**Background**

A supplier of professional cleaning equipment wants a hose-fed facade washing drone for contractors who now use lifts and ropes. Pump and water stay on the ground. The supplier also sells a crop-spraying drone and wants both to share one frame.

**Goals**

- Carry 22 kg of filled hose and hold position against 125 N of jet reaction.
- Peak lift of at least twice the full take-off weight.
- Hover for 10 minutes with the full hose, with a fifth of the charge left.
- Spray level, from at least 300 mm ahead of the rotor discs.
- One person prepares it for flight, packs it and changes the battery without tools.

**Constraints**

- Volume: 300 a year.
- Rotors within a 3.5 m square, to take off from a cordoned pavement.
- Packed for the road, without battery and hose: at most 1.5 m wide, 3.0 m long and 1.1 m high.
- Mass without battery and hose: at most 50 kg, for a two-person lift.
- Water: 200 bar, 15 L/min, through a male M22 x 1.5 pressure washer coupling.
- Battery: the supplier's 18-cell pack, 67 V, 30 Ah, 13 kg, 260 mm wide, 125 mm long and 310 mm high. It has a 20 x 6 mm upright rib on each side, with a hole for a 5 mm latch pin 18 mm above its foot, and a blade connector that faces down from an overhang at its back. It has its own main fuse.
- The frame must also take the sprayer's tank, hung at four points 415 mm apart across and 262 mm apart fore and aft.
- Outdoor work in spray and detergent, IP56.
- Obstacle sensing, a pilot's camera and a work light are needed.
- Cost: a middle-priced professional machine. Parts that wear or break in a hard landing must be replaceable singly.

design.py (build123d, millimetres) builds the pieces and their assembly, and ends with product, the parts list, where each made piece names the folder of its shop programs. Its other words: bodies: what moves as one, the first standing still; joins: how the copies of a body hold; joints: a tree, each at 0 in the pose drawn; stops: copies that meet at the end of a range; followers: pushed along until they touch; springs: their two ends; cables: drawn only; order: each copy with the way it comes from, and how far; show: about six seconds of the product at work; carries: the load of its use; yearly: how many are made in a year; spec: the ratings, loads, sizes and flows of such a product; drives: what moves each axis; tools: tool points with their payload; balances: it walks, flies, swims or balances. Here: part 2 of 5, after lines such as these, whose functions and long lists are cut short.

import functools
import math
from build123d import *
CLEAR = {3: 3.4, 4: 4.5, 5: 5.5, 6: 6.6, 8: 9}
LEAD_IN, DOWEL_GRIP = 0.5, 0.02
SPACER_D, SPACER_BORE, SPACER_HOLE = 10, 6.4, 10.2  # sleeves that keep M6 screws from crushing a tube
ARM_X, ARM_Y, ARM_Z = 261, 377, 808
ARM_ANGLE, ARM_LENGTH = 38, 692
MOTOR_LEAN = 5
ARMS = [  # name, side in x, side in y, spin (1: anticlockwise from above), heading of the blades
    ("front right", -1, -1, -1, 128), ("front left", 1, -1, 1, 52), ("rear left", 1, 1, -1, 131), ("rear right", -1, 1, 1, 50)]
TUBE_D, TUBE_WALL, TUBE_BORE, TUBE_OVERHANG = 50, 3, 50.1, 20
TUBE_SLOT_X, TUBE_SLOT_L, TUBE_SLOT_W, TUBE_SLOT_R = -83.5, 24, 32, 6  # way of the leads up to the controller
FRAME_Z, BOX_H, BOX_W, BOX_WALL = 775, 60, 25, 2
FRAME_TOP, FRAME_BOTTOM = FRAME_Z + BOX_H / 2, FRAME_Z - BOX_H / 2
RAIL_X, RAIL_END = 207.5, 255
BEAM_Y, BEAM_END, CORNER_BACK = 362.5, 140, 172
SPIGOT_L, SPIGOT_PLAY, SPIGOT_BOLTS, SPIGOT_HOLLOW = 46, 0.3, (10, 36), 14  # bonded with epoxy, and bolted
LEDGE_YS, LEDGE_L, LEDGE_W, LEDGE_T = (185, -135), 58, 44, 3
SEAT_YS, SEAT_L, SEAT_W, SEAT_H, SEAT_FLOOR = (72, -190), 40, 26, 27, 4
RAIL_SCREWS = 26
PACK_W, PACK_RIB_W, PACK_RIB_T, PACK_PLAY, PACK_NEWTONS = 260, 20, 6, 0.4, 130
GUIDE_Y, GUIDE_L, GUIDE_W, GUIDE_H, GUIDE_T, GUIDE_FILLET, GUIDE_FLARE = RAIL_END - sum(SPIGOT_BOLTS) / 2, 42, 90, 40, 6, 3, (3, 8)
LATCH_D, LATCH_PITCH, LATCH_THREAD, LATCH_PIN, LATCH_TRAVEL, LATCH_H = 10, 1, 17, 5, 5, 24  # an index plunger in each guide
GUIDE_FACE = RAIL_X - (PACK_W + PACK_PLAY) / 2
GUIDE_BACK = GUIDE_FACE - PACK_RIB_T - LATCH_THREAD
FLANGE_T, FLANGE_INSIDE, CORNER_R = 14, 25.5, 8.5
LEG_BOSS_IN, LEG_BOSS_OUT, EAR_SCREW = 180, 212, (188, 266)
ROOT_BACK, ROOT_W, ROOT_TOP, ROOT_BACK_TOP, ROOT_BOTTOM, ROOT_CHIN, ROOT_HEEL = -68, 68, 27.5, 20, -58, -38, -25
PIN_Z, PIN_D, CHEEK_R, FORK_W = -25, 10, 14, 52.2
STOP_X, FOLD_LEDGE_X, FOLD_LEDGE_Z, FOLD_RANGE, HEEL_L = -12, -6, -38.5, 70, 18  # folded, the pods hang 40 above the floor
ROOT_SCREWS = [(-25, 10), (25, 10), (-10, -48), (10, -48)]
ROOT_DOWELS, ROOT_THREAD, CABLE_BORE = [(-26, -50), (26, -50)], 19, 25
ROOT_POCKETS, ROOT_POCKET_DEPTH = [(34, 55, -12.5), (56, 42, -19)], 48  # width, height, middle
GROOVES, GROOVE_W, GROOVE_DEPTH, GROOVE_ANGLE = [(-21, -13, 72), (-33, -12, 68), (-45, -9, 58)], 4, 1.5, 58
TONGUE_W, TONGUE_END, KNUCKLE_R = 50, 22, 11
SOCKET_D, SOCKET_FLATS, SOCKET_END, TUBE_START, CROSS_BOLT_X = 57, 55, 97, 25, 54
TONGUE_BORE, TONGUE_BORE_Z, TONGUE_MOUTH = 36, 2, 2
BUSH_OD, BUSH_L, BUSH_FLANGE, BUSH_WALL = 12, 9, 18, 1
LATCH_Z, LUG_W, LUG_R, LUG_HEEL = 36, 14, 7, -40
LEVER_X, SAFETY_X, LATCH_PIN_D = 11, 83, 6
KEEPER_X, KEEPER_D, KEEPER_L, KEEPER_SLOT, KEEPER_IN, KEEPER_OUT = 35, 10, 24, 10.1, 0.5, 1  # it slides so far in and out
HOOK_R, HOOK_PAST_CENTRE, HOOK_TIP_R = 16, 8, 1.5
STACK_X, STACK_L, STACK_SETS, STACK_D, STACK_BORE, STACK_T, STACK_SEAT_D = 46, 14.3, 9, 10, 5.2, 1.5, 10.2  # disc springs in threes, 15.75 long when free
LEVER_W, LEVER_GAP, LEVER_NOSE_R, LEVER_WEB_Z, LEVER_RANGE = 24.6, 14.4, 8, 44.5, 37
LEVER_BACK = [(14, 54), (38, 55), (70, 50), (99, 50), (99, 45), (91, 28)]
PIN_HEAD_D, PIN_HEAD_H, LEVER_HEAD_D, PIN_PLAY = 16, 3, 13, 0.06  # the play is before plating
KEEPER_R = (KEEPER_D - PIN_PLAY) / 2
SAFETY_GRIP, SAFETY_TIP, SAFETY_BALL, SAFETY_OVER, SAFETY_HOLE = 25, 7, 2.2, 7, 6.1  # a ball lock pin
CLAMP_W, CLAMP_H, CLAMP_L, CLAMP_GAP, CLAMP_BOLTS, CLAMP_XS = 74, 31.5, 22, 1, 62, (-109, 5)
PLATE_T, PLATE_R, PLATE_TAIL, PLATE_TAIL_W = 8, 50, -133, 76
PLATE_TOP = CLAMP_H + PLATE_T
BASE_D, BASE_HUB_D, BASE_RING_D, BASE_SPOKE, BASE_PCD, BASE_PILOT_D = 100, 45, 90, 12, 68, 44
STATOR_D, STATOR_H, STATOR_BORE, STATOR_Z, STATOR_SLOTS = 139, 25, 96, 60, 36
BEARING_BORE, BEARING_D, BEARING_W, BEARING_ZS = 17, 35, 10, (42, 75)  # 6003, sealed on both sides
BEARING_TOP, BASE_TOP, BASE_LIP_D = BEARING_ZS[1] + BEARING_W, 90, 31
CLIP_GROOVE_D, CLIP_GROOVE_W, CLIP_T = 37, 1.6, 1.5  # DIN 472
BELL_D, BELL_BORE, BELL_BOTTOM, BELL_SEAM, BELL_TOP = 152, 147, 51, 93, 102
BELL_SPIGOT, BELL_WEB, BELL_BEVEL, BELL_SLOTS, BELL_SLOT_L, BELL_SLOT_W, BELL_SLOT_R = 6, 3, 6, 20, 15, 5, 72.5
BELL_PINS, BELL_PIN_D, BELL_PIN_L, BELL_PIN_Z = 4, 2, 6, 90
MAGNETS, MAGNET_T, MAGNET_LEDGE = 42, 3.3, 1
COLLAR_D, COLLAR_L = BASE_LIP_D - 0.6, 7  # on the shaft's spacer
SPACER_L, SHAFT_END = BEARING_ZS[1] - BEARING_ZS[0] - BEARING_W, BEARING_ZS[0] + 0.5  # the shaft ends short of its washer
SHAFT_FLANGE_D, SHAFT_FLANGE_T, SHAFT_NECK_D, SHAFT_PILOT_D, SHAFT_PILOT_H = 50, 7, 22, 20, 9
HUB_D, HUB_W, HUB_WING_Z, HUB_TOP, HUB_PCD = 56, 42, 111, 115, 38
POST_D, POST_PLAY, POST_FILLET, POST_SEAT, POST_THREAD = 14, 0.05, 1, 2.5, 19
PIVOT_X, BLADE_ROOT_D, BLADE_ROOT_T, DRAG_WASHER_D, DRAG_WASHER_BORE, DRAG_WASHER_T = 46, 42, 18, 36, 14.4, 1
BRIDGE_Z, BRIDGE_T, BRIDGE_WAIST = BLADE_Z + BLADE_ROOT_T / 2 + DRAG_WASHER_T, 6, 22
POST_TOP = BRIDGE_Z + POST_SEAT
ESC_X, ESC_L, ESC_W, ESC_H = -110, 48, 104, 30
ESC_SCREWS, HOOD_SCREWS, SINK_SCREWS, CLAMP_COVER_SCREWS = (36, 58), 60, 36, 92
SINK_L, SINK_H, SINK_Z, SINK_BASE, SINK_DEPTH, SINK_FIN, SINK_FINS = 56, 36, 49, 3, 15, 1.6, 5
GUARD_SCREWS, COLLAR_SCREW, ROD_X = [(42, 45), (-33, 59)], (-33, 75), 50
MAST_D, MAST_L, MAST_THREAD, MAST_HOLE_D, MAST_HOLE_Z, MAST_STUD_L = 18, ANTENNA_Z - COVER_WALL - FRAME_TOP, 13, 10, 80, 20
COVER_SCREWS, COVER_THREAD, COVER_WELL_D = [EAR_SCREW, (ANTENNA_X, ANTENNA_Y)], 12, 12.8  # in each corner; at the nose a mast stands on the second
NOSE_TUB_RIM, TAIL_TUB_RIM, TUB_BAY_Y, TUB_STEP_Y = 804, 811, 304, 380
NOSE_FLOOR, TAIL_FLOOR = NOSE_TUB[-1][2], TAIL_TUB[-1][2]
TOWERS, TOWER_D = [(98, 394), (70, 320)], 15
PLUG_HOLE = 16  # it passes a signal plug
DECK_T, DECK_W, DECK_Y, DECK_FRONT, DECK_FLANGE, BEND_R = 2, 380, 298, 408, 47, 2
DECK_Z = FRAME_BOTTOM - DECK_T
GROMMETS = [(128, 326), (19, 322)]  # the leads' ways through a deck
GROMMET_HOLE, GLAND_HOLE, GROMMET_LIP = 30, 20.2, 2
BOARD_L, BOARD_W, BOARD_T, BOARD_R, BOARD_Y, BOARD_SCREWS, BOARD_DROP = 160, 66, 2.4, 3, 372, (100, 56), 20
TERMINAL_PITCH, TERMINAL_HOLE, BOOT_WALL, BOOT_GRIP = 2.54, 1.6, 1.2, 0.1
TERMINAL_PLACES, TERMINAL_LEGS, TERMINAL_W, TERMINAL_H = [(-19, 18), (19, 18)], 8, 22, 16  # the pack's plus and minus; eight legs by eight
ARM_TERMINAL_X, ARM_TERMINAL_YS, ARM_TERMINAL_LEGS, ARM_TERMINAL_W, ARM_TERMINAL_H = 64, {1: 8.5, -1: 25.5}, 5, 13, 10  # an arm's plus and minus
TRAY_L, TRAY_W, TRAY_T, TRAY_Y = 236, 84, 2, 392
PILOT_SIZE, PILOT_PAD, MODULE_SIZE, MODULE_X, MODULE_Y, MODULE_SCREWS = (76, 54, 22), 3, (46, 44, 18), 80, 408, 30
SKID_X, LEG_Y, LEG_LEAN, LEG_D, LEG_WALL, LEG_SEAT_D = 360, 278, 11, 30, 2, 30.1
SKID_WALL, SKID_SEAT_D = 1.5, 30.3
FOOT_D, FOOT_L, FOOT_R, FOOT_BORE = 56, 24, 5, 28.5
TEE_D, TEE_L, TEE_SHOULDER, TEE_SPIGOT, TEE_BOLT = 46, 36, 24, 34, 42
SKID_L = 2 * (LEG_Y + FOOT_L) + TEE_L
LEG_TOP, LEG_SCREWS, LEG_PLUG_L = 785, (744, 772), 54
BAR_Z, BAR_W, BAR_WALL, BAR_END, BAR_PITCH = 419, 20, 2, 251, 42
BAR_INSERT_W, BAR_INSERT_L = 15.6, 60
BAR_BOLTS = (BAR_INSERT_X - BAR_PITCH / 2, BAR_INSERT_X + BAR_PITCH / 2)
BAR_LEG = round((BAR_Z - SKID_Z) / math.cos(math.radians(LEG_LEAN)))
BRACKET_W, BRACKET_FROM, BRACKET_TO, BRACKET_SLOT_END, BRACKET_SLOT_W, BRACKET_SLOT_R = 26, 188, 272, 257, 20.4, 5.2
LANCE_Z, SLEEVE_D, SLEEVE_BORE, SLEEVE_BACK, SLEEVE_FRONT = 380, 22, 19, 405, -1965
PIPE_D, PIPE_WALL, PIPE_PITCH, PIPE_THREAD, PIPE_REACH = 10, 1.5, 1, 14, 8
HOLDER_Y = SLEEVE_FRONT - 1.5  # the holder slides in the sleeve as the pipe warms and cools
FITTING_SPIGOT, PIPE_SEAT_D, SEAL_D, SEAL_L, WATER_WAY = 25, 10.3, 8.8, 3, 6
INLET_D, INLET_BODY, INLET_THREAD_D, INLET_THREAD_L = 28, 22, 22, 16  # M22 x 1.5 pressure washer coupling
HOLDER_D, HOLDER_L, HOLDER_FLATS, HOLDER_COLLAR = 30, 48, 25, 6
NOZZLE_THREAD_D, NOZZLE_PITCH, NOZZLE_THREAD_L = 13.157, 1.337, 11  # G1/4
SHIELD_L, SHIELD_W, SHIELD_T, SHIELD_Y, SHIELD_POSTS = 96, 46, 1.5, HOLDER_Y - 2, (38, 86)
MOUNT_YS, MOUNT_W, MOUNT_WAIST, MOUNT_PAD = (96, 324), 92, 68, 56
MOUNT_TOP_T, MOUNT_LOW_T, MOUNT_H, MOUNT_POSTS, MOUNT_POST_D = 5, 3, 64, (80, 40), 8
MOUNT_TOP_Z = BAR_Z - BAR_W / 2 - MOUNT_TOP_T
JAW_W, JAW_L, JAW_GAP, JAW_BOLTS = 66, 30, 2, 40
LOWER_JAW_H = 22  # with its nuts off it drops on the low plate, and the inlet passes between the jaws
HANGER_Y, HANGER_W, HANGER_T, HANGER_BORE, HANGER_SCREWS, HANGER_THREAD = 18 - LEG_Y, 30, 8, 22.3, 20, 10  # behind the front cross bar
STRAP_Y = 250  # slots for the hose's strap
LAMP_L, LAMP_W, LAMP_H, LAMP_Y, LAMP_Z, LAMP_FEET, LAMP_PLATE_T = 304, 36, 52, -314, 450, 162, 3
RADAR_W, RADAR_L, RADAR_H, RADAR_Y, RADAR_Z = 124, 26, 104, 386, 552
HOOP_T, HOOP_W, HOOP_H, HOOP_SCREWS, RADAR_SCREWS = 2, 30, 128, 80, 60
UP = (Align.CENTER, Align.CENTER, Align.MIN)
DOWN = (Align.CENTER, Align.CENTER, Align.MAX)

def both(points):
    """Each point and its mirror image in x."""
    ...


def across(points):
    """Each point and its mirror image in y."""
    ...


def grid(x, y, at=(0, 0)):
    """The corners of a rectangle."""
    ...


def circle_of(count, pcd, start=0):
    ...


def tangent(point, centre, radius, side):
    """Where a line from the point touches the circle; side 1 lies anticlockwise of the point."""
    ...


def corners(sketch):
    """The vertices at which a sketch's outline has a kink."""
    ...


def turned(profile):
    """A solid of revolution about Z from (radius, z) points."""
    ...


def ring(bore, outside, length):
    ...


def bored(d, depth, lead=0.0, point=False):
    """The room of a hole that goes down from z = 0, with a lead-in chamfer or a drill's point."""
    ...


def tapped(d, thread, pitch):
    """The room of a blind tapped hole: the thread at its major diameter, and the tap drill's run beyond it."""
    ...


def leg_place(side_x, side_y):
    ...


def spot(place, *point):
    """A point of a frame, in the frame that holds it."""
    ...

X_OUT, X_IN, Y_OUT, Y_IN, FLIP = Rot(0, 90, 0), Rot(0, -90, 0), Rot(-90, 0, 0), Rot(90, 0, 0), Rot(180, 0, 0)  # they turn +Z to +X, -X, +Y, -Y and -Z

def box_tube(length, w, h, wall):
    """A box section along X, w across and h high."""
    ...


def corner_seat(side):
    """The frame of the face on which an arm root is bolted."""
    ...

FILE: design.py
def corner(side):
    """A rear corner in the aircraft's frame, on the side x > 0 or x < 0: two spigots, the root's flange and the leg's seat."""
    seat, half, spigot_w = corner_seat(1), BOX_W / 2, BOX_W - 2 * BOX_WALL - SPIGOT_PLAY
    flat = lambda x, y: tuple(spot(seat, x, y, 0))[:2]
    slope = math.tan(math.radians(ARM_ANGLE))
    foot, nook = flat(-FLANGE_T, 0), flat(-FLANGE_T, -FLANGE_INSIDE)
    knee = (foot[0] - (BEAM_Y - half - foot[1]) * slope, BEAM_Y - half)
    hollow = [(LEG_BOSS_OUT, RAIL_END + 7), (LEG_BOSS_OUT, LEG_Y + 18), knee, nook]
    with BuildPart() as part:
        with BuildSketch(Plane.XY.offset(FRAME_BOTTOM)) as plan:
            Polygon((RAIL_X - half, RAIL_END), (RAIL_X + half, RAIL_END), *hollow[:2], flat(0, -ROOT_W / 2), flat(0, ROOT_W / 2), (CORNER_BACK, BEAM_Y + half),
                    (BEAM_END, BEAM_Y + half), (BEAM_END, BEAM_Y - half), knee, nook, (LEG_BOSS_IN, nook[1] - (nook[0] - LEG_BOSS_IN) * slope), (LEG_BOSS_IN, RAIL_END), align=None)
            fillet([plan.vertices().sort_by_distance((*p, 0))[0] for p in hollow], CORNER_R)
        extrude(amount=ARM_Z + ROOT_BACK_TOP - FRAME_BOTTOM)
        with BuildSketch(Plane.XY.offset(FRAME_TOP)):  # only the flange stands above the frame
            Rectangle(1000, 1000)
            with Locations(Pos(*flat(0, 0)) * Rot(0, 0, ARM_ANGLE)):
                Rectangle(2 * FLANGE_T, ROOT_W, mode=Mode.SUBTRACT)
        extrude(amount=40, mode=Mode.SUBTRACT)
        with BuildSketch(Plane.XY.offset(FRAME_Z)) as spigots:
            with Locations((RAIL_X, RAIL_END - SPIGOT_L / 2)):
                Rectangle(spigot_w, SPIGOT_L)
            with Locations((BEAM_END - SPIGOT_L / 2, BEAM_Y)):
                Rectangle(SPIGOT_L, spigot_w)
            chamfer([v for v in spigots.vertices() if min(v.X - BEAM_END, v.Y - RAIL_END) < 1 - SPIGOT_L], 1)
        extrude(amount=BOX_H / 2 - BOX_WALL - SPIGOT_PLAY / 2, both=True)
        with Locations([(RAIL_X, RAIL_END - s) for s in SPIGOT_BOLTS] + [(BEAM_END - s, BEAM_Y) for s in SPIGOT_BOLTS]):
            Cylinder(CLEAR[6] / 2, 2 * ARM_Z + 100, mode=Mode.SUBTRACT)
        with Locations((RAIL_X, RAIL_END - SPIGOT_L / 2), (BEAM_END - SPIGOT_L / 2, BEAM_Y)):
            Cylinder(SPIGOT_HOLLOW / 2, 2 * ARM_Z + 100, mode=Mode.SUBTRACT)
        with Locations([(*p, FRAME_TOP) for p in COVER_SCREWS]):
            add(tapped(5, COVER_THREAD, 0.8), mode=Mode.SUBTRACT)
        leg = leg_place(1, 1)
        with BuildSketch(Plane(leg * Pos(0, 0, LEG_SCREWS[0] - 40))):
            with Locations((LEG_D, 0)):
                SlotCenterToCenter(2 * LEG_D, LEG_SEAT_D)
        extrude(amount=100, mode=Mode.SUBTRACT)
        with Locations([leg * Pos(0, 0, z) * X_OUT for z in LEG_SCREWS]):
            add(tapped(6, LEG_D / 2 + 11.5, 1), mode=Mode.SUBTRACT)
        for holes, d, depth in ((ROOT_SCREWS, CLEAR[8], FLANGE_T + 1), ([(0, 0)], CABLE_BORE, FLANGE_T + 1)):
            with Locations([seat * Pos(0, y, z) * X_OUT for y, z in holes]):
                add(bored(d, depth), mode=Mode.SUBTRACT)
        with Locations([seat * Pos(0, y, z) * X_OUT for y, z in ROOT_DOWELS]):
            add(bored(6 - DOWEL_GRIP, 9, LEAD_IN, True), mode=Mode.SUBTRACT)
        if side < 0:
            mirror(about=Plane.YZ, mode=Mode.REPLACE)
    return part.part


def make_corner_left():
    return corner(1)


def make_corner_right():
    return corner(-1)


def make_ledge():
    """A tab on the rail, beside the battery or the tank; +X is inward."""
    with BuildPart() as part:
        with BuildSketch():
            with Locations((LEDGE_L / 2 - BOX_W / 2 + 1, 0)):
                RectangleRounded(LEDGE_L, LEDGE_W, 6)
            with Locations(across([(0, RAIL_SCREWS / 2)])):
                Circle(CLEAR[4] / 2, mode=Mode.SUBTRACT)
        extrude(amount=LEDGE_T)
    return part.part


def guide_groove():
    """The groove in which the pack's rib slides down on to its seat, seen from the bay."""
    half, (wider, high) = (PACK_RIB_W + PACK_PLAY) / 2, GUIDE_FLARE
    side = [(half, GUIDE_T), (half, GUIDE_H - high), (half + wider, GUIDE_H)]
    with BuildSketch() as sketch:
        Polygon(*side, *[(-y, z) for y, z in side[::-1]], align=None)
        fillet(sketch.vertices().group_by(Axis.Y)[0], 4.2)
    return sketch.sketch


def make_battery_guide():
    """An angle under a rail's rear bolts. It leads the pack to the connector, carries it, and holds its latch; +X is inward."""
    with BuildPart() as part:
        with BuildSketch(Plane.XZ) as side:
            heel = GUIDE_FACE - GUIDE_W
            Polygon((heel, 0), (GUIDE_FACE, 0), (GUIDE_FACE, GUIDE_H), (GUIDE_BACK, GUIDE_H), (GUIDE_BACK, GUIDE_T), (heel, GUIDE_T), align=None)
            fillet(side.vertices().sort_by_distance((GUIDE_BACK, GUIDE_T, 0))[0], GUIDE_FILLET)
        extrude(amount=GUIDE_L / 2, both=True)
        with BuildSketch(Plane.YZ.offset(GUIDE_FACE)):
            add(guide_groove())
        extrude(amount=-PACK_RIB_T, mode=Mode.SUBTRACT)
        with Locations([(0, RAIL_END - s - GUIDE_Y) for s in SPIGOT_BOLTS]):
            Hole(CLEAR[6] / 2)
        with Locations(Pos(GUIDE_FACE, 0, LATCH_H) * X_OUT):
            Hole(LATCH_D / 2, GUIDE_FACE - GUIDE_BACK)
    return part.part


def make_antenna_mast():
    """It stands on a front corner; the antenna's stud clamps the nose cover on its top, and the antenna's lead leaves by its cross hole"""
    r, core, floor = MAST_D / 2, 10.2 / 2, MAST_HOLE_Z - MAST_HOLE_D
    with BuildPart() as part:
        add(turned([(0, 0), (r, 0), (r, MAST_L), (6, MAST_L), (6, MAST_L - MAST_THREAD), (core, MAST_L - MAST_THREAD), (core, floor), (0, floor - core * math.tan(math.radians(20)))]))
        with Locations(FLIP):
            add(tapped(5, COVER_THREAD, 0.8), mode=Mode.SUBTRACT)
        add(cross_holes([MAST_HOLE_Z], MAST_HOLE_D), mode=Mode.SUBTRACT)
    return part.part


def make_tank_seat():
    """The saddle on which the farm version's tank is hung."""
    with BuildPart() as part:
        with BuildSketch():
            RectangleRounded(SEAT_W, SEAT_L, 4)
        extrude(amount=SEAT_H)
        with BuildSketch(Plane.YZ):
            with Locations((0, SEAT_H)):
                SlotOverall(30, 12, rotation=90)
        extrude(amount=SEAT_W, both=True, mode=Mode.SUBTRACT)
        with Locations([(0, y, SEAT_H) for _, y in across([(0, RAIL_SCREWS / 2)])]):
            CounterBoreHole(CLEAR[4] / 2, 4, SEAT_H - SEAT_FLOOR)
    return part.part


def bent_section(points, thickness):
    """The section of a bent sheet, from the corners of its middle line."""
    with BuildSketch() as sketch:
        with BuildLine():
            FilletPolyline(*points, radius=BEND_R + thickness / 2)
        trace(line_width=thickness)
    return sketch.sketch


def deck_plan():
    with BuildSketch() as sketch:
        with Locations((0, (DECK_Y + TUB_STEP_Y) / 2 - 3)):
            Rectangle(DECK_W, TUB_STEP_Y - DECK_Y - 6)
        with Locations((0, (DECK_Y + DECK_FRONT) / 2)):
            Rectangle(2 * BEAM_END, DECK_FRONT - DECK_Y)
        fillet([v for v in sketch.vertices() if v.Y > DECK_Y + 1], 5)
        for places, d in ((both(GROMMETS[:1]), GROMMET_HOLE), (both(GROMMETS[1:]), GLAND_HOLE), (both([(BEAM_END - s, BEAM_Y) for s in SPIGOT_BOLTS]), CLEAR[6]),
                          (both(TOWERS), 5.4), (grid(*BOARD_SCREWS, (0, BOARD_Y)), CLEAR[3])):
            with Locations(places):
                Circle(d / 2, mode=Mode.SUBTRACT)
    return sketch.sketch


def make_deck():
    """The floor under a cross beam, with a flange turned down toward the bay."""
    flat_from = DECK_Y + DECK_T + BEND_R
    with BuildPart() as part:
        with BuildSketch(Plane.XY.offset(DECK_Z)):
            add(deck_plan())
            with Locations((0, flat_from)):
                Rectangle(DECK_W + 2, 20, align=(Align.CENTER, Align.MAX), mode=Mode.SUBTRACT)
        extrude(amount=DECK_T)
        with BuildSketch(Plane.YZ):
            add(bent_section([(flat_from + 1, DECK_Z + DECK_T / 2), (DECK_Y + DECK_T / 2, DECK_Z + DECK_T / 2), (DECK_Y + DECK_T / 2, FRAME_BOTTOM - DECK_FLANGE)], DECK_T))
        extrude(amount=DECK_W / 2, both=True)
    return part.part


def make_avionics_tray():
    """It carries flight controller, receiver and radio on the front beam"""
    with BuildPart() as part:
        with BuildSketch():
            with Locations((0, TRAY_Y)):
                RectangleRounded(TRAY_L, TRAY_W, 8)
            with Locations(both([(BEAM_END - SPIGOT_BOLTS[1], BEAM_Y)])):
                Circle(CLEAR[6] / 2, mode=Mode.SUBTRACT)
            with Locations(across_module()):
                Circle(CLEAR[3] / 2, mode=Mode.SUBTRACT)
        extrude(amount=TRAY_T)
    return part.part


def across_module():
    return both([(MODULE_X + side * MODULE_SCREWS / 2, MODULE_Y) for side in (-1, 1)])


def bare_board():
    with BuildPart() as part:
        with BuildSketch():
            RectangleRounded(BOARD_L, BOARD_W, BOARD_R)
            with Locations(grid(*BOARD_SCREWS)):
                Circle(3.2 / 2, mode=Mode.SUBTRACT)
        extrude(amount=BOARD_T)
    return part.part


def arm_terminal_place(i, pole):
    """Where the plus (1) or minus (-1) terminal of arm number i stands on the power board."""
    _, x, y, *_ = ARMS[i]
    return -x * ARM_TERMINAL_X, y * ARM_TERMINAL_YS[pole]


ARM_TERMINAL_PLACES = [arm_terminal_place(i, pole) for i in range(len(ARMS)) for pole in (1, -1)]


def make_power_board():
    with BuildPart() as part:
        add(bare_board())
        for places, count in ((TERMINAL_PLACES, TERMINAL_LEGS), (ARM_TERMINAL_PLACES, ARM_TERMINAL_LEGS)):
            with Locations(places), GridLocations(TERMINAL_PITCH, TERMINAL_PITCH, count, count):
                Hole(TERMINAL_HOLE / 2)
    return part.part


def make_hub_board():
    return bare_board()


# ---------------------------------------------------------------- folding joint
def make_arm_root():
    pin, lug = (0, PIN_Z), (LEVER_X, LATCH_Z)
    chin, brow = (ROOT_CHIN, ROOT_BOTTOM), (4, ROOT_TOP)
    with BuildPart() as part:
        with BuildSketch(Plane.XZ):
            Polygon((ROOT_BACK, ROOT_BOTTOM), chin, tangent(chin, pin, CHEEK_R, 1), pin, tangent(brow, pin, CHEEK_R, -1), brow, (ROOT_HEEL, ROOT_TOP), (ROOT_BACK, ROOT_BACK_TOP), align=None)
            with Locations(pin):
                Circle(CHEEK_R)
        extrude(amount=ROOT_W / 2, both=True)
        with BuildSketch(Plane.YZ.offset(STOP_X)) as fork:  # its floor stops the spread arm
            with Locations((0, FOLD_LEDGE_Z)):
                Rectangle(FORK_W, 100, align=(Align.CENTER, Align.MIN))
            fillet(fork.vertices().group_by(Axis.Y)[0], 4.2)
        extrude(amount=40, mode=Mode.SUBTRACT)
        with Locations((FOLD_LEDGE_X, 0, 0)):  # its ledge stops the folded arm
            Box(40, FORK_W, 140, align=(Align.MIN, Align.CENTER, Align.CENTER), mode=Mode.SUBTRACT)
        with BuildSketch(Plane.XZ):  # the lever's lug
            heel = (LUG_HEEL, ROOT_TOP - (ROOT_TOP - ROOT_BACK_TOP) * (ROOT_HEEL - LUG_HEEL) / (ROOT_HEEL - ROOT_BACK))
            Polygon(heel, (STOP_X, heel[1]), (STOP_X, LATCH_Z - LUG_R), (LEVER_X, LATCH_Z - LUG_R), lug, tangent(heel, lug, LUG_R, -1), align=None)
            with Locations(lug):
                Circle(LUG_R)
        extrude(amount=LUG_W / 2, both=True)
        with BuildSketch(Plane.YZ.offset(ROOT_BACK)):
            for w, h, z in ROOT_POCKETS:
                with Locations((0, z)):
                    RectangleRounded(w, h, 6.5)
        extrude(amount=ROOT_POCKET_DEPTH, mode=Mode.SUBTRACT)
        with Locations(Pos(STOP_X, 0, 0) * X_OUT):
            add(bored(CABLE_BORE, 10, 1), mode=Mode.SUBTRACT)
        with Locations([Pos(ROOT_BACK, y, z) * X_IN for y, z in ROOT_SCREWS]):
            add(tapped(8, ROOT_THREAD, 1.25), mode=Mode.SUBTRACT)
        with Locations([Pos(ROOT_BACK, y, z) * X_IN for y, z in ROOT_DOWELS]):
            add(bored(6.1, 10, LEAD_IN, True), mode=Mode.SUBTRACT)
        with BuildSketch(Plane.XZ):
            with Locations(pin):
                Circle(PIN_D / 2)
            with Locations(lug):
                Circle(LATCH_PIN_D / 2)
        extrude(amount=ROOT_W, both=True, mode=Mode.SUBTRACT)
        for side in (-1, 1):
            with BuildSketch(Plane.XZ.offset(side * ROOT_W / 2)):
                for x, z, length in GROOVES:
                    with Locations((x, z)):
                        SlotOverall(length, GROOVE_W, rotation=GROOVE_ANGLE)
            extrude(amount=GROOVE_DEPTH, both=True, mode=Mode.SUBTRACT)
    return part.part


def make_arm_socket():
    r, rib_top = SOCKET_D / 2, LATCH_Z + LUG_R
    with BuildPart() as part:
        with BuildSketch(Plane.YZ.offset(TONGUE_END)):  # the barrel, with shoulders up to the buckle's rib
            Circle(r)
            Polygon((0, 0), tangent((LUG_W / 2, rib_top), (0, 0), r, -1), (LUG_W / 2, rib_top), (-LUG_W / 2, rib_top), tangent((-LUG_W / 2, rib_top), (0, 0), r, 1), align=None)
            with Locations((0, ROOT_TOP)):
                Rectangle(SOCKET_FLATS, 100, align=(Align.CENTER, Align.MAX), mode=Mode.INTERSECT)
        extrude(amount=SOCKET_END - TONGUE_END)
        with BuildSketch(Plane.XZ) as tongue:
            heel = [tuple(Vector(FOLD_LEDGE_X, -z).rotate(Axis.Z, FOLD_RANGE) + Vector(0, PIN_Z))[:2] for z in (0, HEEL_L)]  # folded, it lies on the root's ledge
            instep = (heel[1][0] - (heel[1][1] + r) / math.tan(math.radians(FOLD_RANGE)), -r)
            Polygon((STOP_X, ROOT_TOP), (STOP_X, -10), (-KNUCKLE_R, -14), (-KNUCKLE_R, PIN_Z), *heel, instep, (TONGUE_END, -r), (TONGUE_END, ROOT_TOP), align=None)
            with Locations((0, PIN_Z)):
                Circle(KNUCKLE_R)
            fillet([tongue.vertices().sort_by_distance((*p, 0))[0] for p in (instep, (KNUCKLE_R / 2, PIN_Z - KNUCKLE_R))], 5.2)
        extrude(amount=TONGUE_W / 2, both=True)
        with BuildSketch(Plane.XZ) as rib:
            foot, toe = (TONGUE_END, ROOT_TOP), TONGUE_END - 6
            Polygon((toe, 0), (SOCKET_END, 0), (SOCKET_END, rib_top), (TONGUE_END, rib_top), foot, (toe, ROOT_TOP), align=None)
            fillet(rib.vertices().sort_by_distance((*foot, 0))[0], 5.2)
            fillet(rib.vertices().group_by(Axis.Y)[-1], 1.5)
        extrude(amount=LUG_W / 2, both=True)
        with Locations(Pos(SOCKET_END, 0, 0) * X_OUT):
            add(bored(TUBE_BORE, SOCKET_END - TUBE_START, LEAD_IN), mode=Mode.SUBTRACT)
        with Locations(Pos(STOP_X, 0, TONGUE_BORE_Z) * X_IN):
            add(bored(TONGUE_BORE, TUBE_START - STOP_X + 1, TONGUE_MOUTH), mode=Mode.SUBTRACT)
        with BuildSketch(Plane.XZ):
            for x, z, d in ((0, PIN_Z, BUSH_OD), (SAFETY_X, LATCH_Z, SAFETY_HOLE), (CROSS_BOLT_X, 0, CLEAR[5])):
                with Locations((x, z)):
                    Circle(d / 2)
            with Locations((KEEPER_X + (KEEPER_OUT - KEEPER_IN) / 2, LATCH_Z)):
                SlotOverall(2 * KEEPER_R + KEEPER_IN + KEEPER_OUT, KEEPER_SLOT)
        extrude(amount=r, both=True, mode=Mode.SUBTRACT)
        with Locations(Pos(SOCKET_END, 0, LATCH_Z) * X_OUT):  # for the keeper's spring and screw
            CounterBoreHole(CLEAR[5] / 2, STACK_SEAT_D / 2, SOCKET_END - STACK_X, SOCKET_END - TONGUE_END)
        chamfer([e for e in part.edges().filter_by(GeomType.CIRCLE) if abs(e.radius - BUSH_OD / 2) < 1e-3], LEAD_IN)
        with Locations(Pos(SAFETY_X, -LUG_W / 2, LATCH_Z) * Y_IN):
            add(bored(SAFETY_HOLE, 1, LEAD_IN), mode=Mode.SUBTRACT)
    return part.part


def keeper_slot():
    """The slot in the lever's cheeks. Its outer flank is a hook, whose crest lies just short of the keeper's seat."""
    keeper, back, below = Vector(KEEPER_X, LATCH_Z), KEEPER_X - KEEPER_IN - 2, LATCH_Z - 2 * LEVER_NOSE_R
    hook = keeper + Vector(KEEPER_R + HOOK_R, 0).rotate(Axis.Z, -HOOK_PAST_CENTRE)
    with BuildSketch() as sketch:
        Polygon((back - KEEPER_R, LATCH_Z), (back - KEEPER_R, below), (hook.X, below), (hook.X, hook.Y), (KEEPER_X, LATCH_Z), align=None)
        SlotCenterPoint(((back + KEEPER_X) / 2, LATCH_Z), (KEEPER_X, LATCH_Z), 2 * KEEPER_R)
        with Locations(hook):
            Circle(HOOK_R, mode=Mode.SUBTRACT)
    return sketch.sketch


def make_buckle_lever():
    """A channel over the root's lug and the socket's rib. The hooks in its cheeks draw the sprung keeper in, and so the arm on to its stop, with 850 N;
    they go past centre, so that spring and arm's weight pull the lever shut. It shuts and opens with 75 N at its tail."""
    lug, bottom = (LEVER_X, LATCH_Z), LATCH_Z - LEVER_NOSE_R
    with BuildPart() as part:
        with BuildSketch(Plane.XZ) as side:
            Polygon((LEVER_X, bottom), *LEVER_BACK[::-1], tangent(LEVER_BACK[0], lug, LEVER_NOSE_R, 1), lug, align=None)
            with Locations(lug):
                Circle(LEVER_NOSE_R)
            fillet([side.vertices().sort_by_distance((*p, 0))[0] for p in LEVER_BACK[:3]], 14)
            fillet([side.vertices().sort_by_distance((*p, 0))[0] for p in LEVER_BACK[3:]], 2)
            add(keeper_slot(), mode=Mode.SUBTRACT)
            fillet(side.vertices().sort_by_distance((KEEPER_X + KEEPER_R, bottom, 0))[0], HOOK_TIP_R)
            for x, d in ((LEVER_X, LATCH_PIN_D + 0.05), (SAFETY_X, SAFETY_HOLE)):
                with Locations((x, LATCH_Z)):
                    Circle(d / 2, mode=Mode.SUBTRACT)
        extrude(amount=LEVER_W / 2, both=True)
        with Locations((SAFETY_X / 2, 0, LEVER_WEB_Z)):
            Box(200, LEVER_GAP, 30, align=DOWN, mode=Mode.SUBTRACT)
        with Locations(Pos(SAFETY_X, -LEVER_W / 2, LATCH_Z) * Y_IN):
            add(bored(SAFETY_HOLE, 1, LEAD_IN), mode=Mode.SUBTRACT)
    return part.part


def make_keeper_pin():
    """It slides in the socket's rib. Its screw pulls it outward by the disc springs, and sets the buckle's force"""
    r, end = KEEPER_R, KEEPER_L / 2
    with BuildPart() as part:
        add(turned([(0, -end), (r, -end), (r, end - LEAD_IN), (r - LEAD_IN, end), (0, end)]))
        add(cross_holes([0], 5), mode=Mode.SUBTRACT)
    return part.part


def make_hinge_pin():
    """Its head bears on one cheek; a screw and washer in its end bear on the other."""
    r, head = (PIN_D - PIN_PLAY) / 2, PIN_HEAD_D / 2
    with BuildPart() as part:
        add(turned([(0, PIN_HEAD_H), (head - 1, PIN_HEAD_H), (head, PIN_HEAD_H - 1), (head, 0), (r, 0), (r, 1.2 - ROOT_W), (r - 0.6, 0.2 - ROOT_W), (0, 0.2 - ROOT_W)]))
        with Locations(Pos(0, 0, 0.2 - ROOT_W) * FLIP):
            add(tapped(6, 13, 1), mode=Mode.SUBTRACT)
    return part.part


LEVER_CLIP_Z = -LEVER_W - 0.2


def make_lever_pin():
    r, head, end = (LATCH_PIN_D - PIN_PLAY) / 2, LEVER_HEAD_D / 2, LEVER_CLIP_Z - 3
    groove = [(r, LEVER_CLIP_Z), (2.5, LEVER_CLIP_Z), (2.5, LEVER_CLIP_Z - 0.75), (r, LEVER_CLIP_Z - 0.75)]  # DIN 6799 5
    return turned([(0, 2), (head - 0.6, 2), (head, 1.4), (head, 0), (r, 0), *groove, (r, end + 0.5), (r - 0.5, end), (0, end)])


# ---------------------------------------------------------------- motor pod
def make_clamp_half():
    """The upper half; the lower is the same piece turned over."""
    with BuildPart() as part:
        with BuildSketch(Plane.YZ):
            with Locations((0, CLAMP_GAP / 2)):
                RectangleRounded(CLAMP_W, CLAMP_H - CLAMP_GAP / 2, 1, align=(Align.CENTER, Align.MIN))
            Circle(TUBE_D / 2, mode=Mode.SUBTRACT)
        extrude(amount=CLAMP_L / 2, both=True)
        with Locations(across([(0, CLAMP_BOLTS / 2)])):
            Hole(CLEAR[5] / 2)
        Hole((4 - DOWEL_GRIP) / 2)  # for the dowel that sets the motor's lean
    return part.part


def plate_taps():
    """The motor plate's tapped holes by size."""
    return {5: across([(x, CLAMP_BOLTS / 2) for x in CLAMP_XS]), 4: across(GUARD_SCREWS + [COLLAR_SCREW])}


def make_motor_plate():
    """It lies on the tube's clamps, and carries motor, controller and guards"""
    with BuildPart() as part:
        with BuildSketch() as plan:
            Circle(PLATE_R)
            with Locations((PLATE_TAIL, 0)):
                Rectangle(-PLATE_TAIL, PLATE_TAIL_W, align=(Align.MIN, Align.CENTER))
            with Locations((COLLAR_SCREW[0], 0)):
                SlotCenterToCenter(2 * COLLAR_SCREW[1], 11, rotation=90)
            for x, y in across(GUARD_SCREWS[:1]):
                SlotCenterPoint((x * 0.7, y * 0.7), (x, y), 12)
            fillet(corners(plan), 3)
            Circle(BASE_PILOT_D / 2 + 0.1, mode=Mode.SUBTRACT)
            with Locations((-76, 0)):
                RectangleRounded(44, 42, 6, mode=Mode.SUBTRACT)
            holes = [(places, d) for d, places in plate_taps().items()] + [(circle_of(4, BASE_PCD, 45), CLEAR[6]), (grid(*ESC_SCREWS, (ESC_X + 1, 0)), CLEAR[4])]
            for places, d in holes:
                with Locations(places):
                    Circle(d / 2, mode=Mode.SUBTRACT)
        extrude(amount=PLATE_T)
    return part.part


def make_stator_base():
    """A four-spoked wheel: the bearings sit in its hub and the stator on its rim"""
    seat, bore, top = STATOR_BORE / 2 - 0.02, BEARING_D / 2, STATOR_Z + STATOR_H
    groove = [(bore, BEARING_TOP + CLIP_GROOVE_W), (CLIP_GROOVE_D / 2, BEARING_TOP + CLIP_GROOVE_W), (CLIP_GROOVE_D / 2, BEARING_TOP), (bore, BEARING_TOP)]
    with BuildPart() as part:
        add(turned([(BASE_LIP_D / 2, PLATE_TOP - 2), (BASE_PILOT_D / 2, PLATE_TOP - 2), (BASE_PILOT_D / 2, PLATE_TOP), (BASE_D / 2, PLATE_TOP), (BASE_D / 2, STATOR_Z), (seat, STATOR_Z),
                    (seat, top - 1), (seat - 1, top), (BASE_HUB_D / 2 - 1, top), (BASE_HUB_D / 2 - 1, BASE_TOP), (bore + LEAD_IN, BASE_TOP), (bore, BASE_TOP - LEAD_IN), *groove,
                    (bore, BEARING_ZS[0]), (BASE_LIP_D / 2, BEARING_ZS[0])]))
        with BuildSketch() as windows:
            Circle(BASE_RING_D / 2)
            Circle(BASE_HUB_D / 2, mode=Mode.SUBTRACT)
            Rectangle(BASE_D, BASE_SPOKE, mode=Mode.SUBTRACT)
            Rectangle(BASE_SPOKE, BASE_D, mode=Mode.SUBTRACT)
            fillet(windows.vertices(), 8.2)
        extrude(amount=BASE_TOP, mode=Mode.SUBTRACT)
        with Locations([Pos(x, y, PLATE_TOP) * FLIP for x, y in circle_of(4, BASE_PCD)]):
            add(tapped(6, 14, 1), mode=Mode.SUBTRACT)
    return part.part


def make_bearing_spacer():
    """Between the outer rings"""
    return ring(BASE_LIP_D, BEARING_D - 0.1, SPACER_L)


def make_shaft_spacer():
    """Between the inner rings, so that the shaft's screw doesn't clamp through the balls. Its collar centres it in the outer spacer until the shaft comes"""
    bore, r, lead = BEARING_BORE / 2 + 0.05, SHAFT_NECK_D / 2, 0.8
    collar = [(r, (SPACER_L - COLLAR_L) / 2), (COLLAR_D / 2, (SPACER_L - COLLAR_L) / 2), (COLLAR_D / 2, (SPACER_L + COLLAR_L) / 2), (r, (SPACER_L + COLLAR_L) / 2)]
    return turned([(bore, lead), (bore + lead, 0), (r, 0), *collar, (r, SPACER_L), (bore + lead, SPACER_L), (bore, SPACER_L - lead)])


def make_motor_shaft():
    """Cap and hub are screwed to its flange"""
    r, web, end = BEARING_BORE / 2, BELL_TOP - BELL_WEB, SHAFT_END
    flange, pilot = web - SHAFT_FLANGE_T, SHAFT_PILOT_D / 2 - 0.02
    with BuildPart() as part:
        add(turned([(0, end), (r - 0.5, end), (r, end + 1), (r, BEARING_TOP), (SHAFT_NECK_D / 2, BEARING_TOP), (SHAFT_NECK_D / 2, flange), (SHAFT_FLANGE_D / 2, flange), (SHAFT_FLANGE_D / 2, web),
                    (pilot, web), (pilot, web + SHAFT_PILOT_H - 0.6), (pilot - 0.6, web + SHAFT_PILOT_H), (0, web + SHAFT_PILOT_H)]))
        with Locations(Pos(0, 0, end) * FLIP):
            add(tapped(8, 16, 1.25), mode=Mode.SUBTRACT)
        with Locations(circle_of(4, HUB_PCD, 45)):
            Cylinder(3, 2 * BELL_TOP, mode=Mode.SUBTRACT)
    return part.part


def make_shaft_washer():
    """It carries the thrust to the lower bearing's inner ring. Its screw takes no torque"""
    return ring(8.5, SHAFT_NECK_D, 3)


BELL_PIN_PLACES = [Rot(0, 0, 360 * (k + 0.5) / BELL_PINS) * Pos(BELL_D / 2, 0, BELL_PIN_Z) * X_OUT for k in range(BELL_PINS)]


def make_rotor_yoke():
    """It is bonded on the cap's spigot, and pinned to it against the motor's torque. The magnet ring stops on its ledge."""
    r, bore = BELL_D / 2, BELL_BORE / 2
    with BuildPart() as part:
        add(turned([(bore, STATOR_Z), (bore - MAGNET_LEDGE, STATOR_Z), (bore - MAGNET_LEDGE, BELL_BOTTOM), (r, BELL_BOTTOM), (r, BELL_SEAM), (bore + LEAD_IN, BELL_SEAM), (bore, BELL_SEAM - LEAD_IN)]))
        with Locations(BELL_PIN_PLACES):
            Hole(BELL_PIN_D / 2, BELL_PIN_L + 2)
    return part.part


def make_bell_cap():
    r, spigot, web = BELL_D / 2, BELL_BORE / 2 - 0.04, BELL_TOP - BELL_WEB
    with BuildPart() as part:
        add(turned([(SHAFT_PILOT_D / 2, BELL_TOP), (r - BELL_BEVEL, BELL_TOP), (r, BELL_TOP - BELL_BEVEL), (r, BELL_SEAM), (spigot, BELL_SEAM), (spigot, BELL_SEAM - BELL_SPIGOT + 1),
                    (spigot - 0.5, BELL_SEAM - BELL_SPIGOT), (spigot - 3, BELL_SEAM - BELL_SPIGOT), (spigot - 3, web), (SHAFT_PILOT_D / 2, web)]))
        with BuildSketch(Plane.XY.offset(BELL_SEAM + 1.5)):  # the slots open the bell's inside to the air
            with PolarLocations(BELL_SLOT_R - 1.5, BELL_SLOTS):
                SlotOverall(BELL_SLOT_L, BELL_SLOT_W, rotation=90)
        extrude(amount=10, mode=Mode.SUBTRACT)
        with Locations(circle_of(4, HUB_PCD, 45)):
            Cylinder(CLEAR[6] / 2, 3 * BELL_TOP, mode=Mode.SUBTRACT)
        with Locations(BELL_PIN_PLACES):
            Hole(BELL_PIN_D / 2, BELL_PIN_L + 2)
    return part.part


def make_blade_hub():
    """The bridge is screwed tight on its posts, and the blades turn on them."""
    with BuildPart() as part:
        with BuildSketch(Plane.XY.offset(BELL_TOP)) as plan:
            SlotCenterToCenter(2 * PIVOT_X, HUB_W)
            Circle(HUB_D / 2)
            fillet([v for v in plan.vertices() if abs(v.X) < PIVOT_X - 1], 8.5)
        extrude(amount=HUB_TOP - BELL_TOP)
        with Locations((0, 0, HUB_WING_Z)):  # sunk between the blades' seats, for the screws' heads
            Box(2 * PIVOT_X - HUB_W, HUB_D + 2, 20, align=UP, mode=Mode.SUBTRACT)
        with Locations(both([(PIVOT_X, 0)])):
            r = (POST_D - POST_PLAY) / 2
            add(turned([(0, HUB_TOP), (r, HUB_TOP), (r, POST_TOP - 0.3), (r - 0.3, POST_TOP), (0, POST_TOP)]))
        fillet([e for e in part.edges().filter_by(GeomType.CIRCLE) if abs(e.radius - r) < 1e-3 and abs(e.arc_center.Z - HUB_TOP) < 1e-3], POST_FILLET)
        with Locations(both([(PIVOT_X, 0, POST_TOP)])):
            add(tapped(8, POST_THREAD, 1.25), mode=Mode.SUBTRACT)
        with Locations((0, 0, HUB_WING_Z)):
            Hole(SHAFT_PILOT_D / 2)
            with Locations(circle_of(4, HUB_PCD, 45)):
                Hole(CLEAR[6] / 2)
    return part.part


def make_blade_bridge():
    """The posts' ends sit in its counterbores, so that it ties the two blades' pull."""
    with BuildPart() as part:
        with BuildSketch() as plan:
            Rectangle(2 * PIVOT_X, BRIDGE_WAIST)
            with Locations(both([(PIVOT_X, 0)])):
                Circle(BLADE_ROOT_D / 2)
            fillet([v for v in plan.vertices() if abs(v.X) < PIVOT_X], 12)
            SlotOverall(PIVOT_X, 8, mode=Mode.SUBTRACT)
            with Locations(both([(PIVOT_X, 0)])):
                Circle(8.4 / 2, mode=Mode.SUBTRACT)
        extrude(amount=BRIDGE_T)
        with Locations(both([(PIVOT_X, 0)])):
            Cylinder(POST_D / 2, POST_SEAT, align=UP, mode=Mode.SUBTRACT)
    return part.part

def make_drag_washer():
    """The disc spring presses a blade's root against it with 630 N, which gives 2.5 N m of drag"""
    return ring(DRAG_WASHER_BORE, DRAG_WASHER_D, DRAG_WASHER_T)


def sink_section():
    with BuildSketch() as sketch:
        Rectangle(SINK_BASE, SINK_H, align=(Align.MIN, Align.CENTER))
        with GridLocations(0, (SINK_H - SINK_FIN) / (SINK_FINS - 1), 1, SINK_FINS):
            Rectangle(SINK_DEPTH, SINK_FIN, align=(Align.MIN, Align.CENTER))
        fillet(sketch.vertices(), 0.5)
    return sketch.sketch


SINK_SCREW_Z = (SINK_H - SINK_FIN) / (SINK_FINS - 1) / 2


def make_heat_sink():
    """Its fins point to +X and run along Y."""
    with BuildPart() as part:
        with BuildSketch(Plane.XZ):
            add(sink_section())
        extrude(amount=SINK_L / 2, both=True)
        with BuildSketch(Plane.YZ):
            with Locations(both([(SINK_SCREWS / 2, SINK_SCREW_Z)])):
                Circle(CLEAR[3] / 2)
        extrude(amount=SINK_BASE, mode=Mode.SUBTRACT)
    return part.part


# ---------------------------------------------------------------- landing gear
def cross_holes(heights, d):
    """Holes along X through the axis."""
    return [Pos(0, 0, z) * X_OUT * Solid.make_cylinder(d / 2, 100, Plane((0, 0, -50))) for z in heights]


def make_leg():
    with BuildPart() as part:
        with Locations((0, 0, TEE_SHOULDER)):
            add(ring(LEG_D - 2 * LEG_WALL, LEG_D, LEG_TOP - TEE_SHOULDER))
        add(cross_holes([TEE_BOLT], CLEAR[5]) + cross_holes([BAR_LEG, *LEG_SCREWS], CLEAR[6]), mode=Mode.SUBTRACT)
        with Locations(Pos(LEG_D / 2, 0, BAR_LEG) * X_OUT):  # the insert's way in
            add(bored(SPACER_HOLE, LEG_D / 2), mode=Mode.SUBTRACT)
    return part.part


def make_leg_plug():
    """It keeps the screws from crushing the leg"""
    r, low = LEG_D / 2 - LEG_WALL - 0.15, LEG_TOP - LEG_PLUG_L
    with BuildPart() as part:
        add(turned([(0, low), (r - 1, low), (r, low + 1), (r, LEG_TOP), (LEG_D / 2 - 0.5, LEG_TOP), (LEG_D / 2 - 0.5, LEG_TOP + 2), (0, LEG_TOP + 2)]))
        add(cross_holes(LEG_SCREWS, CLEAR[6]), mode=Mode.SUBTRACT)
    return part.part


def make_leg_insert():
    """A sleeve through the leg's outer wall, whose coned end beds in the inner one: it keeps the bracket's screw from crushing the leg. z = 0 is the leg's axis"""
    bore, r, inside = SPACER_BORE / 2, SPACER_D / 2, LEG_D / 2 - LEG_WALL
    on_wall = lambda y: (y, -round(math.sqrt(inside ** 2 - y ** 2), 1))
    return turned([on_wall(bore), on_wall(r), (r, LEG_D / 2), (bore, LEG_D / 2)])


def make_skid():
    with BuildPart() as part:
        with Locations((0, 0, -SKID_L / 2)):
            add(ring(LEG_D - 2 * SKID_WALL, LEG_D, SKID_L))
        add(cross_holes([-LEG_Y, LEG_Y], CLEAR[5]), mode=Mode.SUBTRACT)
    return part.part


TEE_FLATS = TEE_D - 3


def make_skid_tee():
    r = LEG_D / 2 - LEG_WALL - 0.15
    with BuildPart() as part:
        with BuildSketch(Plane.XZ):
            Circle(TEE_D / 2)
            corner = (LEG_D / 2, TEE_SHOULDER)
            Polygon((0, 0), tangent(corner, (0, 0), TEE_D / 2, -1), corner, (-corner[0], corner[1]), tangent((-corner[0], corner[1]), (0, 0), TEE_D / 2, 1), align=None)
            Rectangle(TEE_FLATS, 100, mode=Mode.INTERSECT)
        extrude(amount=TEE_L / 2, both=True)
        with Locations((0, 0, TEE_SHOULDER)):
            Cylinder(r, TEE_SPIGOT, align=UP)
        with Locations(Pos(0, -TEE_L / 2, 0) * Y_IN):
            add(bored(SKID_SEAT_D, TEE_L, LEAD_IN), mode=Mode.SUBTRACT)
        add(cross_holes([0, TEE_BOLT], CLEAR[5]), mode=Mode.SUBTRACT)
    return part.part


def make_foot_ring():
    """Stretched on to the skid."""
    with BuildPart() as part:
        add(ring(FOOT_BORE, FOOT_D, FOOT_L))
        fillet(part.edges().filter_by(GeomType.CIRCLE).group_by(SortBy.RADIUS)[-1], FOOT_R)
    return part.part


def make_cross_bar():
    with BuildPart() as part:
        add(box_tube(2 * BAR_END, BAR_W, BAR_W, BAR_WALL))
        with Locations(both([(BAR_PITCH / 2, 0, BAR_W / 2)])):  # the sleeves go in from above
            CounterBoreHole(CLEAR[6] / 2, SPACER_HOLE / 2, BAR_W / 2)
        with BuildSketch(Plane.XZ):
            with Locations(both([(x, 0) for x in BAR_BOLTS])):
                Circle(CLEAR[5] / 2)
        extrude(amount=BAR_W, both=True, mode=Mode.SUBTRACT)
    return part.part


def make_bar_insert():
    """Flush with the cross bar's end, it keeps the bracket's bolts from crushing it"""
    with BuildPart() as part:
        with BuildSketch(Plane.YZ):
            RectangleRounded(BAR_INSERT_W, BAR_INSERT_W, 1)
        extrude(amount=BAR_INSERT_L / 2, both=True)
        with Locations(both([(BAR_PITCH / 2, 0)])):
            Hole(CLEAR[6] / 2)
    return part.part


BRACKET_LEG = Pos(0, -LEG_Y, -BAR_Z) * leg_place(1, 1) * Pos(0, 0, BAR_LEG)  # where the leg passes a bracket


def make_bar_bracket():
    """A channel over the cross bar's end, with a saddle for the leg; its frame lies at the middle of the bar."""
    with BuildPart() as part:
        with Locations((BRACKET_FROM, 0, -BAR_W / 2)):
            Box(BRACKET_TO - BRACKET_FROM, BRACKET_W, (BAR_W + BRACKET_W) / 2, align=(Align.MIN, Align.CENTER, Align.MIN))
        with BuildSketch(Plane.XY.offset(BAR_W / 2)):
            with Locations((BRACKET_SLOT_END, 0)):
                RectangleRounded(100, BRACKET_SLOT_W, BRACKET_SLOT_R, align=(Align.MAX, Align.CENTER))
        extrude(amount=-BAR_W, mode=Mode.SUBTRACT)
        with Locations(BRACKET_LEG):
            Cylinder(LEG_SEAT_D / 2, 60, mode=Mode.SUBTRACT)
        with Locations(BRACKET_LEG * X_OUT):
            Cylinder(3, 34, align=DOWN, mode=Mode.SUBTRACT)
        with BuildSketch(Plane.XZ):
            with Locations([(x, 0) for x in BAR_BOLTS]):
                Circle(CLEAR[5] / 2)
        extrude(amount=BRACKET_W, both=True, mode=Mode.SUBTRACT)
    return part.part


# ---------------------------------------------------------------- lance
def mount_posts():
    return [p for y in MOUNT_YS for p in grid(*MOUNT_POSTS, (0, y))]


def jaw_bolts():
    return both([(JAW_BOLTS / 2, y) for y in MOUNT_YS])


def mount_plan(jaw_hole):
    with BuildSketch() as sketch:
        with Locations((0, sum(MOUNT_YS) / 2)):
            Rectangle(MOUNT_WAIST, MOUNT_YS[1] - MOUNT_YS[0])
        with Locations([(0, y) for y in MOUNT_YS]):
            Rectangle(MOUNT_W, MOUNT_PAD)
        fillet(sketch.vertices(), 5.5)
        for places, d in ((mount_posts(), CLEAR[4]), (jaw_bolts(), jaw_hole)):
            with Locations(places):
                Circle(d / 2, mode=Mode.SUBTRACT)
    return sketch.sketch


def make_mount_top_plate():
    with BuildPart() as part:
        with BuildSketch():
            add(mount_plan(CLEAR[5]))
            with Locations(both([(BAR_PITCH / 2, LEG_Y)])):
                Circle(CLEAR[6] / 2, mode=Mode.SUBTRACT)
        extrude(amount=MOUNT_TOP_T)
    return part.part


def make_mount_low_plate():
    with BuildPart() as part:
        with BuildSketch():
            add(mount_plan(14))  # a socket reaches the jaws' nuts
            with Locations([(0, STRAP_Y + side * 9) for side in (-1, 1)]):
                SlotOverall(32, 6, mode=Mode.SUBTRACT)
            with Locations(both([(BAR_PITCH / 2, LEG_Y)])):  # for the key
                Circle(4, mode=Mode.SUBTRACT)
        extrude(amount=MOUNT_LOW_T)
    return part.part


def jaw(height):
    """Half of a lance clamp, from the sleeve's axis up to that height."""
    with BuildPart() as part:
        with BuildSketch(Plane.XZ):
            with Locations((0, JAW_GAP / 2)):
                RectangleRounded(JAW_W, height - JAW_GAP / 2, 1, align=(Align.CENTER, Align.MIN))
            Circle(SLEEVE_D / 2, mode=Mode.SUBTRACT)
        extrude(amount=JAW_L / 2, both=True)
        with Locations(both([(JAW_BOLTS / 2, 0)])):
            Hole(CLEAR[5] / 2)
    return part.part


def make_upper_jaw():
    return jaw(MOUNT_TOP_Z - LANCE_Z)


def make_lower_jaw():
    return jaw(LOWER_JAW_H)


def make_mount_post():
    r = MOUNT_POST_D / 2
    with BuildPart() as part:
        add(turned([(0, 0), (r, 0), (r, MOUNT_H), (0, MOUNT_H)]))
        with Locations(Pos(0, 0, MOUNT_H), FLIP):
            add(tapped(4, 11, 0.7), mode=Mode.SUBTRACT)
    return part.part


PIPE_L, PIPE_CORE = SLEEVE_BACK - HOLDER_Y + 2 * PIPE_REACH, PIPE_D - PIPE_PITCH
SOCKET_THREAD = (PIPE_REACH - PIPE_THREAD + 2, PIPE_REACH + 1.5 * PIPE_PITCH)


def make_lance_pipe():
    """M10 x 1 at each end, set with high-strength thread locker. Its faced ends are screwed hard on the copper seals"""
    return ring(PIPE_D - 2 * PIPE_WALL, PIPE_D, PIPE_L)


def pipe_socket():
    """The profile that inlet and nozzle holder share, from the water way out to the shoulder: the seal's flat floor, the pipe's thread and guide, a spigot in the sleeve."""
    r, core, seat, spigot, mouth = PIPE_D / 2, PIPE_CORE / 2, PIPE_SEAT_D / 2, SLEEVE_BORE / 2 - 0.1, -FITTING_SPIGOT
    (start, end), floor = SOCKET_THREAD, PIPE_REACH + SEAL_L
    return [(WATER_WAY / 2, floor), (core, floor), (core, end), (r, end), (r, start), (seat, start), (seat, mouth + LEAD_IN), (seat + LEAD_IN, mouth),
            (spigot - LEAD_IN, mouth), (spigot, mouth + LEAD_IN), (spigot, 0)]


def make_hose_inlet():
    """It ends in an M22 x 1.5 pressure washer coupling, with a bore of 14 for the hose's nipple. It is bonded in the sleeve with the fan level, and takes the hose's twist."""
    r, thread, end = INLET_D / 2, INLET_THREAD_D / 2, INLET_BODY + INLET_THREAD_L
    with BuildPart() as part:
        add(turned([*pipe_socket(), (r, 0), (r, INLET_BODY), (thread - 1.1, INLET_BODY), (thread - 1.1, INLET_BODY + 3), (thread, INLET_BODY + 3), (thread, end - 1), (thread - 1, end),
                    (7, end), (7, end - 12), (WATER_WAY / 2, end - 12)]))
        with Locations([(0, side * (r + 3), INLET_BODY / 2) for side in (-1, 1)]):  # spanner flats
            Box(INLET_D, 10, INLET_BODY, mode=Mode.SUBTRACT)
    return part.part


def make_nozzle_holder():
    r, port = HOLDER_D / 2, NOZZLE_THREAD_D / 2
    with BuildPart() as part:
        add(turned([*pipe_socket(), (r, 0), (r, HOLDER_L), (port, HOLDER_L), (port, HOLDER_L - 14), (5.9, HOLDER_L - 14), (5.9, HOLDER_L - 18), (WATER_WAY / 2, HOLDER_L - 18)]))
        with Locations([(0, side * (HOLDER_FLATS / 2 + 5), HOLDER_COLLAR) for side in (-1, 1)]):  # the shields lie on these flats
            Box(HOLDER_D, 10, HOLDER_L, align=UP, mode=Mode.SUBTRACT)
    return part.part


def make_nozzle_shield():
    """The holder's collar stands in its window."""
    with BuildPart() as part:
        with BuildSketch():
            RectangleRounded(SHIELD_W, SHIELD_L, 4)
            with Locations((0, HOLDER_Y - HOLDER_COLLAR / 2 - SHIELD_Y)):
                Rectangle(17.5, HOLDER_COLLAR + 0.4, mode=Mode.SUBTRACT)
            with Locations(grid(*SHIELD_POSTS)):
                Circle(CLEAR[3] / 2, mode=Mode.SUBTRACT)
        extrude(amount=SHIELD_T)
    return part.part


def make_lamp_plate():
    """Under the front cross bar, with a lobe for each of the lamp's feet, and a tongue for the lance's hanger."""
    ahead, behind = LAMP_Y + LEG_Y, HANGER_Y + LEG_Y
    with BuildPart() as part:
        with BuildSketch() as plan:
            Rectangle(LAMP_FEET + 32, BAR_W)
            Rectangle(BAR_PITCH + BAR_W, behind + HANGER_T, align=(Align.CENTER, Align.MIN))
            with Locations(both([(LAMP_FEET / 2, ahead / 2)])):
                Rectangle(32, -ahead)
            with Locations(both([(LAMP_FEET / 2, ahead)])):
                Circle(16)
            fillet([v for v in plan.vertices() if v.Y > ahead + 1], 4)
            for places, d in ((both([(LAMP_FEET / 2, ahead)]), CLEAR[5]), (both([(BAR_PITCH / 2, 0)]), CLEAR[6]), (both([(HANGER_SCREWS / 2, behind)]), CLEAR[4])):
                with Locations(places):
                    Circle(d / 2, mode=Mode.SUBTRACT)
        extrude(amount=LAMP_PLATE_T)
    return part.part


LAMP_PLATE_Z = BAR_Z - BAR_W / 2 - LAMP_PLATE_T
HANGER_H = LAMP_PLATE_Z - LANCE_Z


def make_lance_hanger():
    """An eye bonded on the sleeve: it hangs the lance from the front cross bar as well, so that the rear bar isn't twisted. +Y is up"""
    with BuildPart() as part:
        with BuildSketch():
            Circle(HANGER_W / 2)
            Rectangle(HANGER_W, HANGER_H, align=(Align.CENTER, Align.MIN))
            Circle(HANGER_BORE / 2, mode=Mode.SUBTRACT)
        extrude(amount=HANGER_T)
        with Locations([Pos(side * HANGER_SCREWS / 2, HANGER_H, HANGER_T / 2) * Y_OUT for side in (-1, 1)]):
            add(tapped(4, HANGER_THREAD, 0.7), mode=Mode.SUBTRACT)
    return part.part


def make_radar_hoop():
    """Its top lies at z = 0, under a tub."""
    x = RADAR_W / 2 + HOOP_T / 2
    with BuildPart() as part:
        with BuildSketch(Plane.XZ):
            add(bent_section([(-x, -HOOP_H), (-x, -HOOP_T / 2), (x, -HOOP_T / 2), (x, -HOOP_H)], HOOP_T))
        extrude(amount=HOOP_W / 2, both=True)
        with Locations(both([(HOOP_SCREWS / 2, 0)])):
            Hole(CLEAR[4] / 2)
        Hole(PLUG_HOLE / 2)
        with BuildSketch(Plane.YZ):
            with Locations([(0, RADAR_Z - TAIL_FLOOR + side * RADAR_SCREWS / 2) for side in (-1, 1)]):
                Circle(CLEAR[4] / 2)
        extrude(amount=RADAR_W, both=True, mode=Mode.SUBTRACT)
    return part.part


# ---------------------------------------------------------------- bought units
TUBE_L = ARM_LENGTH + TUBE_OVERHANG


def make_arm_tube():
    """Carbon tube, supplied cut and drilled. The dowel in the inner or the outer hole leans the motor one way or the other."""
    with BuildPart() as part:
        with Locations(Pos(TUBE_START, 0, 0) * X_OUT):
            add(ring(TUBE_D - 2 * TUBE_WALL, TUBE_D, TUBE_L - TUBE_START))
        with Locations(Pos(CROSS_BOLT_X, 0, 0) * Y_OUT):
            Cylinder(CLEAR[5] / 2, 2 * TUBE_D, mode=Mode.SUBTRACT)
        with BuildSketch():
            with Locations((ARM_LENGTH + TUBE_SLOT_X, 0)):
                RectangleRounded(TUBE_SLOT_L, TUBE_SLOT_W, TUBE_SLOT_R)
        extrude(amount=TUBE_D, mode=Mode.SUBTRACT)
        with Locations([Pos(ARM_LENGTH + x, 0, 0) * Rot(spin * MOTOR_LEAN, 0, 0) for x, spin in zip(CLAMP_XS, (-1, 1))]):
            Cylinder(4.1 / 2, TUBE_D, align=UP, mode=Mode.SUBTRACT)
    return part.part


def make_lance_sleeve():
    return ring(SLEEVE_BORE, SLEEVE_D, SLEEVE_BACK - SLEEVE_FRONT)


def make_stator():
    """Laminations with a potted coil on each tooth."""
    with BuildPart() as part:
        with Locations((0, 0, STATOR_Z)):
            add(ring(STATOR_BORE, STATOR_D, STATOR_H))
        with BuildSketch(Plane.XY.offset(STATOR_Z - 5)):
            with PolarLocations(STATOR_D / 2 - 9.5, STATOR_SLOTS):
                Rectangle(14, 8)
        extrude(amount=STATOR_H + 10)
    return part.part


def make_magnet_ring():
    """Arc magnets on their spacing cage."""
    with BuildPart() as part:
        with BuildSketch(Plane.XY.offset(STATOR_Z)):
            Circle(BELL_BORE / 2 - 0.03)
            Circle(BELL_BORE / 2 - MAGNET_T, mode=Mode.SUBTRACT)
            with PolarLocations(BELL_BORE / 2 - MAGNET_T, MAGNETS):
                Rectangle(4, 1.5, mode=Mode.SUBTRACT)
        extrude(amount=STATOR_H)
    return part.part


def make_bearing_inner():
    return ring(BEARING_BORE, 22.8, BEARING_W)


def make_bearing_outer():
    return ring(22.9, BEARING_D, BEARING_W)


def make_circlip():
    with BuildPart() as part:
        with BuildSketch():
            Circle(CLIP_GROOVE_D / 2)
            with Locations((0, -0.7)):
                Circle(CLIP_GROOVE_D / 2 - 2.7, mode=Mode.SUBTRACT)
            with Locations(both([(5.9, -15.2)])):
                Circle(2.3)
                Circle(1.25, mode=Mode.SUBTRACT)
            Rectangle(6.8, CLIP_GROOVE_D, align=(Align.CENTER, Align.MAX), mode=Mode.SUBTRACT)
            Circle(CLIP_GROOVE_D / 2, mode=Mode.INTERSECT)
        extrude(amount=CLIP_T)
    return part.part
